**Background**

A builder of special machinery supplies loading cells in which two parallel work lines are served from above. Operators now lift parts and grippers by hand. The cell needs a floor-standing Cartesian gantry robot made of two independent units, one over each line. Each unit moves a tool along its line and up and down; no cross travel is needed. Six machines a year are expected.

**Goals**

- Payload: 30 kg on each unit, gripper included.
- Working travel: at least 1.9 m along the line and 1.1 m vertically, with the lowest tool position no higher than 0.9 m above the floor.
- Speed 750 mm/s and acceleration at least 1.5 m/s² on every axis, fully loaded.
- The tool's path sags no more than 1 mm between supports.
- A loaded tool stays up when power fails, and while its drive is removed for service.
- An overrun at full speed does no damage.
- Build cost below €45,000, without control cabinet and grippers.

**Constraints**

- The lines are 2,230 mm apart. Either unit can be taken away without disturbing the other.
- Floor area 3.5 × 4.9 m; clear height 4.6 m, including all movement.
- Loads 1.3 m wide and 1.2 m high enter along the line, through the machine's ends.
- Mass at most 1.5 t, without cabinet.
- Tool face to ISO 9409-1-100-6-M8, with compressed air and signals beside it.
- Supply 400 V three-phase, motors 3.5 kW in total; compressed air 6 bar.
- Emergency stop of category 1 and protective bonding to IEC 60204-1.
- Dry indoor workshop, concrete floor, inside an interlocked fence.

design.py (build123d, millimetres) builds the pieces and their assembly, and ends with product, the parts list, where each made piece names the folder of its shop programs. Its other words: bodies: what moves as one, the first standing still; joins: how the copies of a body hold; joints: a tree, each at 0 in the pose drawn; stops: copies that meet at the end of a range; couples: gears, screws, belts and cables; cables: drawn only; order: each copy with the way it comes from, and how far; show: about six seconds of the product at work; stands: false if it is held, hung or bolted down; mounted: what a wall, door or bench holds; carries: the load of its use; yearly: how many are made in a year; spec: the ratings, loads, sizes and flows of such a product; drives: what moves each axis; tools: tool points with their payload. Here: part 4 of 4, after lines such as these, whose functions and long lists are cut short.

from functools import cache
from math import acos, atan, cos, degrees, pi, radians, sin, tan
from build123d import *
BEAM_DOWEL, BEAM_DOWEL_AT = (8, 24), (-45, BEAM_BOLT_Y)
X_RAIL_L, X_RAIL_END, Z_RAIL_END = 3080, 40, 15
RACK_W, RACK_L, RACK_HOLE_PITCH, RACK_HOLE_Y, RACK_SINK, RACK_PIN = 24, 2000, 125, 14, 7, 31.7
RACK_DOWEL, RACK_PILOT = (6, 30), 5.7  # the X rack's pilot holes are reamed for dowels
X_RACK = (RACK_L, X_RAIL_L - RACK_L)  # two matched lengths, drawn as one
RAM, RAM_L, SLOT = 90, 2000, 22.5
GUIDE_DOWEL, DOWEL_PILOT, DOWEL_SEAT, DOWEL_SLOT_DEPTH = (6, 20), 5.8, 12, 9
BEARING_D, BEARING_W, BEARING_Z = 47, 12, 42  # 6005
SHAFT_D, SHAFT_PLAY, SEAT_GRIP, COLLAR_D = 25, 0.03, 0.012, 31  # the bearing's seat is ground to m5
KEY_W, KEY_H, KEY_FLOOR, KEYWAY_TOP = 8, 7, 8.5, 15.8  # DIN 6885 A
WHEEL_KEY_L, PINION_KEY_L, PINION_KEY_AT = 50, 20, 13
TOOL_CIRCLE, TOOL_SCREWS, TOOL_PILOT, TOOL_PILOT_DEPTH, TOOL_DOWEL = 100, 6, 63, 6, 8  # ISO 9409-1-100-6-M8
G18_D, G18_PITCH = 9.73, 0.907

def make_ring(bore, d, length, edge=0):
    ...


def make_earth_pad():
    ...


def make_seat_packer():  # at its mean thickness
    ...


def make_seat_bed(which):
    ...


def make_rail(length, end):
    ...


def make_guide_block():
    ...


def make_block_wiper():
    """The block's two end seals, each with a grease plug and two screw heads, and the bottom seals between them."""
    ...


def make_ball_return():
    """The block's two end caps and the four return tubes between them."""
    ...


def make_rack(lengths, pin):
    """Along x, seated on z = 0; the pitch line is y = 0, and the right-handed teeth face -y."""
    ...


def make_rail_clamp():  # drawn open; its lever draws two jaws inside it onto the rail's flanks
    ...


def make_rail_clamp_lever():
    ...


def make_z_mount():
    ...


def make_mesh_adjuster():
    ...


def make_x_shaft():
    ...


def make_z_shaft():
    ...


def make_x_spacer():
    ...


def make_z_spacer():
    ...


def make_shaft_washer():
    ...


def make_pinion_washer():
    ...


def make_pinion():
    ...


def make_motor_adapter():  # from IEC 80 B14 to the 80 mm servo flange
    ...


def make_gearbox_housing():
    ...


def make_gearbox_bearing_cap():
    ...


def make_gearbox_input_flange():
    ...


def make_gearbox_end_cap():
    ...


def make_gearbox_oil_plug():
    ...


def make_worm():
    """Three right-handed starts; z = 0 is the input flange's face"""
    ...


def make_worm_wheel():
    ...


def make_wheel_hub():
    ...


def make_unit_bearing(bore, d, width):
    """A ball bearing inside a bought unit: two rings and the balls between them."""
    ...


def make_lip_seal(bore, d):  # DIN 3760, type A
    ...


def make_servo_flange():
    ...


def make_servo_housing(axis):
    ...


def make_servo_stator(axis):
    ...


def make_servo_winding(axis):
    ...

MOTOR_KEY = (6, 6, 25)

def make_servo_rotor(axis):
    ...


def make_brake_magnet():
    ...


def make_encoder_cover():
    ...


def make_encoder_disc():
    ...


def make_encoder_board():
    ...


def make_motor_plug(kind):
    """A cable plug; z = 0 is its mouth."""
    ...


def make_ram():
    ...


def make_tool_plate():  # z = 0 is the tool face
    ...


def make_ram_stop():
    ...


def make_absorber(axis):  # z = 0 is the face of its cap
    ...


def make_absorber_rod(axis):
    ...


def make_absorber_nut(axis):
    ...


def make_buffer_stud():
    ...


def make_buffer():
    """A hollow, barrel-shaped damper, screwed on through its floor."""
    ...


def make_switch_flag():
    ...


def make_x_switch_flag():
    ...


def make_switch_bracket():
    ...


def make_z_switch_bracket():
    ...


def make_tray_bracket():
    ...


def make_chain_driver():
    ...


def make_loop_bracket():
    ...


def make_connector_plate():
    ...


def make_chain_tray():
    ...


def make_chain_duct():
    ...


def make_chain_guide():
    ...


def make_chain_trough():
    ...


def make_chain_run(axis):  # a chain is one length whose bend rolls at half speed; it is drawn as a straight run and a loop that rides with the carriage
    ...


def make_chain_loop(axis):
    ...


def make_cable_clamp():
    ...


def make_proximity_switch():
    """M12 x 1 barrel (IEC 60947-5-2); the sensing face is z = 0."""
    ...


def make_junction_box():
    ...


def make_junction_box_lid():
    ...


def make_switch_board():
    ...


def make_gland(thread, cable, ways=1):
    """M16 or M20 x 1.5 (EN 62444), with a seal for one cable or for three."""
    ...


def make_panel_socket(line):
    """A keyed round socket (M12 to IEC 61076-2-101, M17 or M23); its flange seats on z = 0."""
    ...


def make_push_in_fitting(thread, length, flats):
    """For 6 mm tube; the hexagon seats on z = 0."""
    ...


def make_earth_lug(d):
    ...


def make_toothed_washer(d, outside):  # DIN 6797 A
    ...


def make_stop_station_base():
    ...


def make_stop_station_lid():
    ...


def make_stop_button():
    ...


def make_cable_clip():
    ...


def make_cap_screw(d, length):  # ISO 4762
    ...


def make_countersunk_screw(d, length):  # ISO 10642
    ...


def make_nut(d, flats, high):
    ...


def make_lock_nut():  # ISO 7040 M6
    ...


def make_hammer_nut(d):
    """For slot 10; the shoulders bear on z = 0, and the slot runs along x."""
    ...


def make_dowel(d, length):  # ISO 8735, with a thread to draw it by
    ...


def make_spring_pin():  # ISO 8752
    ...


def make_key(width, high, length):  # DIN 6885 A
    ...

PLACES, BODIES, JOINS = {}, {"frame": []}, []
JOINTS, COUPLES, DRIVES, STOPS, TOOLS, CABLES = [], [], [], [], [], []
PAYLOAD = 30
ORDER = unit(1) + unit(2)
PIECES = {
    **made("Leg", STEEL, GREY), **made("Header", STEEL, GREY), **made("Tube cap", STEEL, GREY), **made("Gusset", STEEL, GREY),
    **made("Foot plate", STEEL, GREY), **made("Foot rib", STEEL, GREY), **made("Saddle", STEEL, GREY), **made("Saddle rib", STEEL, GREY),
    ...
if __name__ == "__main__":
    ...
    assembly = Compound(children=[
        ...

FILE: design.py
        *[at * make_z_mount() for at in PLACES["Z mount"]],  # Z mount
        *[at * make_mesh_adjuster() for at in PLACES["Mesh adjuster"]],  # Mesh adjuster
        *[at * make_motor_adapter() for at in PLACES["Motor adapter"]],  # Motor adapter
        *[at * make_x_shaft() for at in PLACES["X shaft"]],  # X shaft
        *[at * make_z_shaft() for at in PLACES["Z shaft"]],  # Z shaft
        *[at * make_x_spacer() for at in PLACES["X spacer"]],  # X spacer
        *[at * make_z_spacer() for at in PLACES["Z spacer"]],  # Z spacer
        *[at * make_pinion() for at in PLACES["Pinion"]],  # Pinion
        *[at * make_pinion_washer() for at in PLACES["Pinion washer"]],  # Pinion washer
        *[at * make_shaft_washer() for at in PLACES["Shaft washer"]],  # Shaft washer
        *[at * make_ram() for at in PLACES["Ram"]],  # Ram
        *[at * make_tool_plate() for at in PLACES["Tool plate"]],  # Tool plate
        *[at * make_ram_stop() for at in PLACES["Ram stop"]],  # Ram stop
        *[at * make_switch_flag() for at in PLACES["Switch flag"]],  # Switch flag
        *[at * make_switch_bracket() for at in PLACES["Switch bracket"]],  # Switch bracket
        *[at * make_tray_bracket() for at in PLACES["Tray bracket"]],  # Tray bracket
        *[at * make_chain_driver() for at in PLACES["Chain driver"]],  # Chain driver
        *[at * make_loop_bracket() for at in PLACES["Loop bracket"]],  # Loop bracket
        *[at * make_connector_plate() for at in PLACES["Connector plate"]],  # Connector plate
        *[at * make_chain_tray() for at in PLACES["Chain tray"]],  # Chain tray
        *[at * make_cable_clamp() for at in PLACES["Cable clamp"]],  # Cable clamp
        *[at * make_switch_board() for at in PLACES["Switch board"]],  # Switch board
        *[at * make_chain_duct() for at in PLACES["Chain duct"]],  # Chain duct
        *[at * make_chain_guide() for at in PLACES["Chain guide"]],  # Chain guide
        *[at * make_chain_trough() for at in PLACES["Chain trough"]],  # Chain trough
        *[at * make_z_switch_bracket() for at in PLACES["Z switch bracket"]],  # Z switch bracket
        *[at * make_earth_pad() for at in PLACES["Earth pad"]],  # Earth pad
        *[at * make_seat_packer() for at in PLACES["Seat packer"]],  # Seat packer
        *[at * make_x_switch_flag() for at in PLACES["X switch flag"]],  # X switch flag
        *[at * make_seat_bed("Front") for at in PLACES["Front seat bed"]],  # Front seat bed
        *[at * make_seat_bed("Rear") for at in PLACES["Rear seat bed"]],  # Rear seat bed
        *[at * make_rail(X_RAIL_L, X_RAIL_END) for at in PLACES["X rail"]],  # X rail
        *[at * make_rail(RAM_L, Z_RAIL_END) for at in PLACES["Z rail"]],  # Z rail
        *[at * make_guide_block() for at in PLACES["Guide block"]],  # Guide block
        *[at * make_ball_return() for at in PLACES["Ball return"]],  # Ball return

        *[at * make_block_wiper() for at in PLACES["Block wiper"]],  # Block wiper
        *[at * make_rack(X_RACK, RACK_DOWEL[0]) for at in PLACES["X rack"]],  # X rack
        *[at * make_rack((RACK_L,), RACK_PILOT) for at in PLACES["Z rack"]],  # Z rack
        *[at * make_gearbox_housing() for at in PLACES["Gearbox housing"]],  # Gearbox housing
        *[at * make_gearbox_bearing_cap() for at in PLACES["Gearbox bearing cap"]],  # Gearbox bearing cap
        *[at * make_gearbox_input_flange() for at in PLACES["Gearbox input flange"]],  # Gearbox input flange
        *[at * make_gearbox_end_cap() for at in PLACES["Gearbox end cap"]],  # Gearbox end cap
        *[at * make_gearbox_oil_plug() for at in PLACES["Gearbox oil plug"]],  # Gearbox oil plug
        *[at * make_cap_screw(6, 16) for at in PLACES["Gearbox screw"]],  # Gearbox screw
        *[at * make_worm() for at in PLACES["Worm"]],  # Worm
        *[at * make_worm_wheel() for at in PLACES["Worm wheel"]],  # Worm wheel
        *[at * make_wheel_hub() for at in PLACES["Wheel hub"]],  # Wheel hub
        *[at * make_unit_bearing(40, 68, 15) for at in PLACES["Wheel bearing"]],  # Wheel bearing
        *[at * make_unit_bearing(30, 55, 13) for at in PLACES["Worm front bearing"]],  # Worm front bearing
        *[at * make_unit_bearing(20, 47, 14) for at in PLACES["Worm rear bearing"]],  # Worm rear bearing
        *[at * make_lip_seal(40, 62) for at in PLACES["Wheel seal"]],  # Wheel seal
        *[at * make_lip_seal(30, 47) for at in PLACES["Worm seal"]],  # Worm seal
        *[at * make_servo_flange() for at in PLACES["X servo flange"]],  # X servo flange
        *[at * make_servo_housing("X") for at in PLACES["X servo housing"]],  # X servo housing
        *[at * make_servo_stator("X") for at in PLACES["X servo stator"]],  # X servo stator
        *[at * make_servo_winding("X") for at in PLACES["X servo winding"]],  # X servo winding
        *[at * make_servo_rotor("X") for at in PLACES["X servo rotor"]],  # X servo rotor
        *[at * make_key(*MOTOR_KEY) for at in PLACES["X servo key"]],  # X servo key
        *[at * make_unit_bearing(20, 47, 14) for at in PLACES["X servo front bearing"]],  # X servo front bearing
        *[at * make_unit_bearing(15, 35, 11) for at in PLACES["X servo rear bearing"]],  # X servo rear bearing
        *[at * make_encoder_cover() for at in PLACES["X encoder cover"]],  # X encoder cover
        *[at * make_encoder_board() for at in PLACES["X encoder board"]],  # X encoder board
        *[at * make_encoder_disc() for at in PLACES["X encoder disc"]],  # X encoder disc
        *[at * make_ring(15, 62, 6.8) for at in PLACES["X brake disc"]],  # X brake disc
        *[at * make_ring(22, 69, 6) for at in PLACES["X brake armature"]],  # X brake armature
        *[at * make_brake_magnet() for at in PLACES["X brake magnet"]],  # X brake magnet
        *[at * make_ring(36, 58, 13) for at in PLACES["X brake coil"]],  # X brake coil
        *[at * make_servo_flange() for at in PLACES["Z servo flange"]],  # Z servo flange
        *[at * make_servo_housing("Z") for at in PLACES["Z servo housing"]],  # Z servo housing
        *[at * make_servo_stator("Z") for at in PLACES["Z servo stator"]],  # Z servo stator
        *[at * make_servo_winding("Z") for at in PLACES["Z servo winding"]],  # Z servo winding
        *[at * make_servo_rotor("Z") for at in PLACES["Z servo rotor"]],  # Z servo rotor
        *[at * make_key(*MOTOR_KEY) for at in PLACES["Z servo key"]],  # Z servo key
        *[at * make_unit_bearing(20, 47, 14) for at in PLACES["Z servo front bearing"]],  # Z servo front bearing
        *[at * make_unit_bearing(15, 35, 11) for at in PLACES["Z servo rear bearing"]],  # Z servo rear bearing
        *[at * make_encoder_cover() for at in PLACES["Z encoder cover"]],  # Z encoder cover
        *[at * make_encoder_board() for at in PLACES["Z encoder board"]],  # Z encoder board
        *[at * make_encoder_disc() for at in PLACES["Z encoder disc"]],  # Z encoder disc
        *[at * make_ring(15, 62, 6.8) for at in PLACES["Brake disc"]],  # Brake disc
        *[at * make_ring(22, 69, 6) for at in PLACES["Brake armature"]],  # Brake armature
        *[at * make_brake_magnet() for at in PLACES["Brake magnet"]],  # Brake magnet
        *[at * make_ring(36, 58, 13) for at in PLACES["Brake coil"]],  # Brake coil
        *[at * make_motor_plug("power") for at in PLACES["Motor plug"]],  # Motor plug
        *[at * make_motor_plug("encoder") for at in PLACES["Encoder plug"]],  # Encoder plug
        *[at * make_ring(SHAFT_D, 32, BEARING_W) for at in PLACES["Bearing inner ring"]],  # Bearing inner ring
        *[at * make_ring(32.1, BEARING_D, BEARING_W, 0.3) for at in PLACES["Bearing outer ring"]],  # Bearing outer ring
        *[at * make_key(KEY_W, KEY_H, WHEEL_KEY_L) for at in PLACES["Wheel key"]],  # Wheel key
        *[at * make_key(KEY_W, KEY_H, PINION_KEY_L) for at in PLACES["Pinion key"]],  # Pinion key
        *[at * make_absorber("X") for at in PLACES["X absorber"]],  # X absorber
        *[at * make_absorber_rod("X") for at in PLACES["X absorber rod"]],  # X absorber rod
        *[at * make_absorber_nut("X") for at in PLACES["X absorber nut"]],  # X absorber nut
        *[at * make_absorber("Z") for at in PLACES["Z absorber"]],  # Z absorber
        *[at * make_absorber_rod("Z") for at in PLACES["Z absorber rod"]],  # Z absorber rod
        *[at * make_absorber_nut("Z") for at in PLACES["Z absorber nut"]],  # Z absorber nut
        *[at * make_rail_clamp() for at in PLACES["Rail clamp"]],  # Rail clamp
        *[at * make_rail_clamp_lever() for at in PLACES["Rail clamp lever"]],  # Rail clamp lever
        *[at * make_buffer() for at in PLACES["Z buffer"]],  # Z buffer
        *[at * make_buffer_stud() for at in PLACES["Z buffer stud"]],  # Z buffer stud
        *[at * make_chain_run("X") for at in PLACES["X chain run"]],  # X chain run
        *[at * make_chain_loop("X") for at in PLACES["X chain loop"]],  # X chain loop
        *[at * make_chain_run("Z") for at in PLACES["Z chain run"]],  # Z chain run
        *[at * make_chain_loop("Z") for at in PLACES["Z chain loop"]],  # Z chain loop
        *[at * make_proximity_switch() for at in PLACES["Proximity switch"]],  # Proximity switch
        *[at * make_nut(12, 17, 4) for at in PLACES["Switch nut"]],  # Switch nut
        *[at * make_junction_box() for at in PLACES["Junction box"]],  # Junction box
        *[at * make_junction_box_lid() for at in PLACES["Junction box lid"]],  # Junction box lid
        *[at * make_gland(20, 4, 3) for at in PLACES["Switch gland"]],  # Switch gland
        *[at * make_gland(20, 7) for at in PLACES["Cable gland"]],  # Cable gland
        *[at * make_gland(16, 6) for at in PLACES["Tool gland"]],  # Tool gland
        *[at * make_panel_socket("X power") for at in PLACES["Power socket"]],  # Power socket
        *[at * make_panel_socket("Z power") for at in PLACES["Z power socket"]],  # Z power socket
        *[at * make_panel_socket("X encoder") for at in PLACES["X encoder socket"]],  # X encoder socket
        *[at * make_panel_socket("Z encoder") for at in PLACES["Z encoder socket"]],  # Z encoder socket
        *[at * make_panel_socket("tool") for at in PLACES["Signal socket"]],  # Signal socket
        *[at * make_panel_socket("switches") for at in PLACES["Switch socket"]],  # Switch socket
        *[at * make_panel_socket("stop") for at in PLACES["Stop socket"]],  # Stop socket
        *[at * make_push_in_fitting(16, 12, 19) for at in PLACES["Air bulkhead"]],  # Air bulkhead
        *[at * make_push_in_fitting(G18_D, 6, 13) for at in PLACES["Air fitting"]],  # Air fitting
        *[at * make_nut(16, 19, 4) for at in PLACES["Socket nut M16"]],  # Socket nut M16
        *[at * make_nut(20, 24, 4) for at in PLACES["Socket nut M20"]],  # Socket nut M20
        *[at * make_earth_lug(4) for at in PLACES["Earth lug"]],  # Earth lug
        *[at * make_earth_lug(6) for at in PLACES["Earth lug M6"]],  # Earth lug M6
        *[at * make_toothed_washer(4, 8) for at in PLACES["Toothed washer"]],  # Toothed washer
        *[at * make_toothed_washer(6, 11) for at in PLACES["Toothed washer M6"]],  # Toothed washer M6
        *[at * make_stop_station_base() for at in PLACES["Stop station base"]],  # Stop station base
        *[at * make_stop_station_lid() for at in PLACES["Stop station lid"]],  # Stop station lid
        *[at * make_stop_button() for at in PLACES["Stop button"]],  # Stop button
        *[at * make_cable_clip() for at in PLACES["Cable clip"]],  # Cable clip
        *[at * make_hammer_nut(4) for at in PLACES["Hammer nut M4"]],  # Hammer nut M4
        *[at * make_hammer_nut(5) for at in PLACES["Hammer nut M5"]],  # Hammer nut M5
        *[at * make_hammer_nut(6) for at in PLACES["Hammer nut M6"]],  # Hammer nut M6
        *[at * make_hammer_nut(8) for at in PLACES["Hammer nut M8"]],  # Hammer nut M8
        *[at * make_cap_screw(3, 8) for at in PLACES["Cap screw M3x8"]],  # Cap screw M3x8
        *[at * make_cap_screw(4, 8) for at in PLACES["Cap screw M4x8"]],  # Cap screw M4x8
        *[at * make_cap_screw(4, 10) for at in PLACES["Cap screw M4x10"]],  # Cap screw M4x10
        *[at * make_cap_screw(4, 12) for at in PLACES["Cap screw M4x12"]],  # Cap screw M4x12
        *[at * make_cap_screw(5, 12) for at in PLACES["Cap screw M5x12"]],  # Cap screw M5x12
        *[at * make_cap_screw(5, 16) for at in PLACES["Cap screw M5x16"]],  # Cap screw M5x16
        *[at * make_cap_screw(5, 25) for at in PLACES["Cap screw M5x25"]],  # Cap screw M5x25
        *[at * make_cap_screw(6, 10) for at in PLACES["Cap screw M6x10"]],  # Cap screw M6x10
        *[at * make_cap_screw(6, 12) for at in PLACES["Cap screw M6x12"]],  # Cap screw M6x12
        *[at * make_cap_screw(6, 16) for at in PLACES["Cap screw M6x16"]],  # Cap screw M6x16
        *[at * make_cap_screw(6, 20) for at in PLACES["Cap screw M6x20"]],  # Cap screw M6x20
        *[at * make_cap_screw(6, 25) for at in PLACES["Cap screw M6x25"]],  # Cap screw M6x25
        *[at * make_cap_screw(6, 30) for at in PLACES["Cap screw M6x30"]],  # Cap screw M6x30
        *[at * make_cap_screw(6, 35) for at in PLACES["Cap screw M6x35"]],  # Cap screw M6x35
        *[at * make_cap_screw(8, 30) for at in PLACES["Cap screw M8x30"]],  # Cap screw M8x30
        *[at * make_cap_screw(8, 35) for at in PLACES["Cap screw M8x35"]],  # Cap screw M8x35
        *[at * make_cap_screw(8, 45) for at in PLACES["Cap screw M8x45"]],  # Cap screw M8x45
        *[at * make_cap_screw(8, 50) for at in PLACES["Cap screw M8x50"]],  # Cap screw M8x50
        *[at * make_cap_screw(8, 70) for at in PLACES["Cap screw M8x70"]],  # Cap screw M8x70
        *[at * make_cap_screw(10, 25) for at in PLACES["Cap screw M10x25"]],  # Cap screw M10x25
        *[at * make_cap_screw(10, 30) for at in PLACES["Cap screw M10x30"]],  # Cap screw M10x30
        *[at * make_cap_screw(10, 70) for at in PLACES["Cap screw M10x70"]],  # Cap screw M10x70
        *[at * make_cap_screw(12, 35) for at in PLACES["Cap screw M12x35"]],  # Cap screw M12x35
        *[at * make_countersunk_screw(4, 16) for at in PLACES["Countersunk screw M4x16"]],  # Countersunk screw M4x16
        *[at * make_countersunk_screw(6, 20) for at in PLACES["Countersunk screw M6x20"]],  # Countersunk screw M6x20
        *[at * make_dowel(*BEAM_DOWEL) for at in PLACES["Dowel 8x24"]],  # Dowel 8x24
        *[at * make_dowel(*RACK_DOWEL) for at in PLACES["Dowel 6x30"]],  # Dowel 6x30
        *[at * make_dowel(*GUIDE_DOWEL) for at in PLACES["Dowel 6x20"]],  # Dowel 6x20
        *[at * make_spring_pin() for at in PLACES["Spring pin 8x50"]],  # Spring pin 8x50
        *[at * make_ring(6.4, 12, 1.6) for at in PLACES["Washer M6"]],  # Washer M6
        *[at * make_ring(8.4, 16, 1.6) for at in PLACES["Washer M8"]],  # Washer M8
        *[at * make_ring(10.5, 20, 2) for at in PLACES["Washer M10"]],  # Washer M10
        *[at * make_lock_nut() for at in PLACES["Nut M6"]],  # Nut M6
    ])

SHOW = [{"move": {"z1": 720, "z2": 500}, "seconds": 1.5},
        {"move": {"x1": 1200, "x2": 800, "z2": 720}, "seconds": 2.4},
        {"move": {"z1": 270, "x2": 1250}, "seconds": 1},
        {"move": {"z1": 720, "z2": 270}, "seconds": 1},
        {"move": {"x1": 0, "x2": 700, "z2": 720}, "seconds": 2.4},
        {"move": {"z1": 0, "x2": 0, "z2": 0}, "seconds": 1.5}]

product = {
    "name": "Twin-bridge Cartesian gantry robot",
    "yearly": 6,
    "pieces": PIECES,
    "bodies": BODIES,
    "joins": JOINS,
    "joints": JOINTS,
    "stops": STOPS,
    "couples": COUPLES,
    "drives": DRIVES,
    "tools": TOOLS,
    # The cabinet, with its isolator and a breaker for each drive, is left out; each unit's lines end at the connector plate on its rear beam.
    # Racks and pinions are open: the machine runs inside a fence whose gate switch lies in the stop circuit
    # 400 V three-phase, X servo drive, 2.2 A (6.6 A peak): M23 socket with 6 pins, "X power" 4 x 1.0 + 2 x 0.5 mm2, X motor
    # 400 V three-phase, Z servo drive, 2.9 A (8.7 A peak): M23 socket with 8 pins, "Z power" 4 x 1.0 + 2 x 0.5 mm2, Z motor
    # 24 V, each drive's brake output, 0.5 A: the pair in its power cable; both brakes close without current
    # 5 V, each drive's encoder input, 0.2 A: M17 sockets with 12 and 17 pins, "X encoder" and "Z encoder", which also carry the motors' PTC
    # 24 V, cabinet supply, 0.2 A: M12 socket with 12 pins, "switches" 8 x 0.25 mm2, switch board, six proximity switches to controller inputs
    # 24 V, cabinet supply, 2 A: M12 socket with 8 pins, "tool" 8 x 0.25 mm2, through both chains to the socket in the tool plate; "air" beside it, 6 bar
    # 24 V, safety relay: B-coded M12 socket, "stop", the button's two NC contacts. Stop category 1 (IEC 60204-1): both drives brake at their torque limits,
    # and 0.15 s later the relay cuts their torque and both brakes' current; after a drive fault or a power cut the brakes alone stop the axes
    # Earth: to each motor in its power cable, and from each power socket to a screw of its own on the connector plate; straps of 6 mm2 go on to
    # the beam's pad and both trays. Beam feet and saddles are bolted on bare faces, and each portal has a terminal for the site's earth of 10 mm2
    "cables": CABLES,
    "order": ORDER,
    "show": SHOW,
    "carries": [{"on": [tool["on"]], "newtons": round(9.81 * PAYLOAD)} for tool in TOOLS],
    "stands": False,
    "mounted": [f"Foot plate-{k + 1}" for k in range(len(PLACES["Foot plate"]))],  # anchored to the floor
    "spec": {"grams": 1200000,
             "size": [3160, 4440, 3045], "volts": 400, "watts": 3500,
             "mates": [[tool["on"], f"PCD {TOOL_CIRCLE}"] for tool in TOOLS]},
}
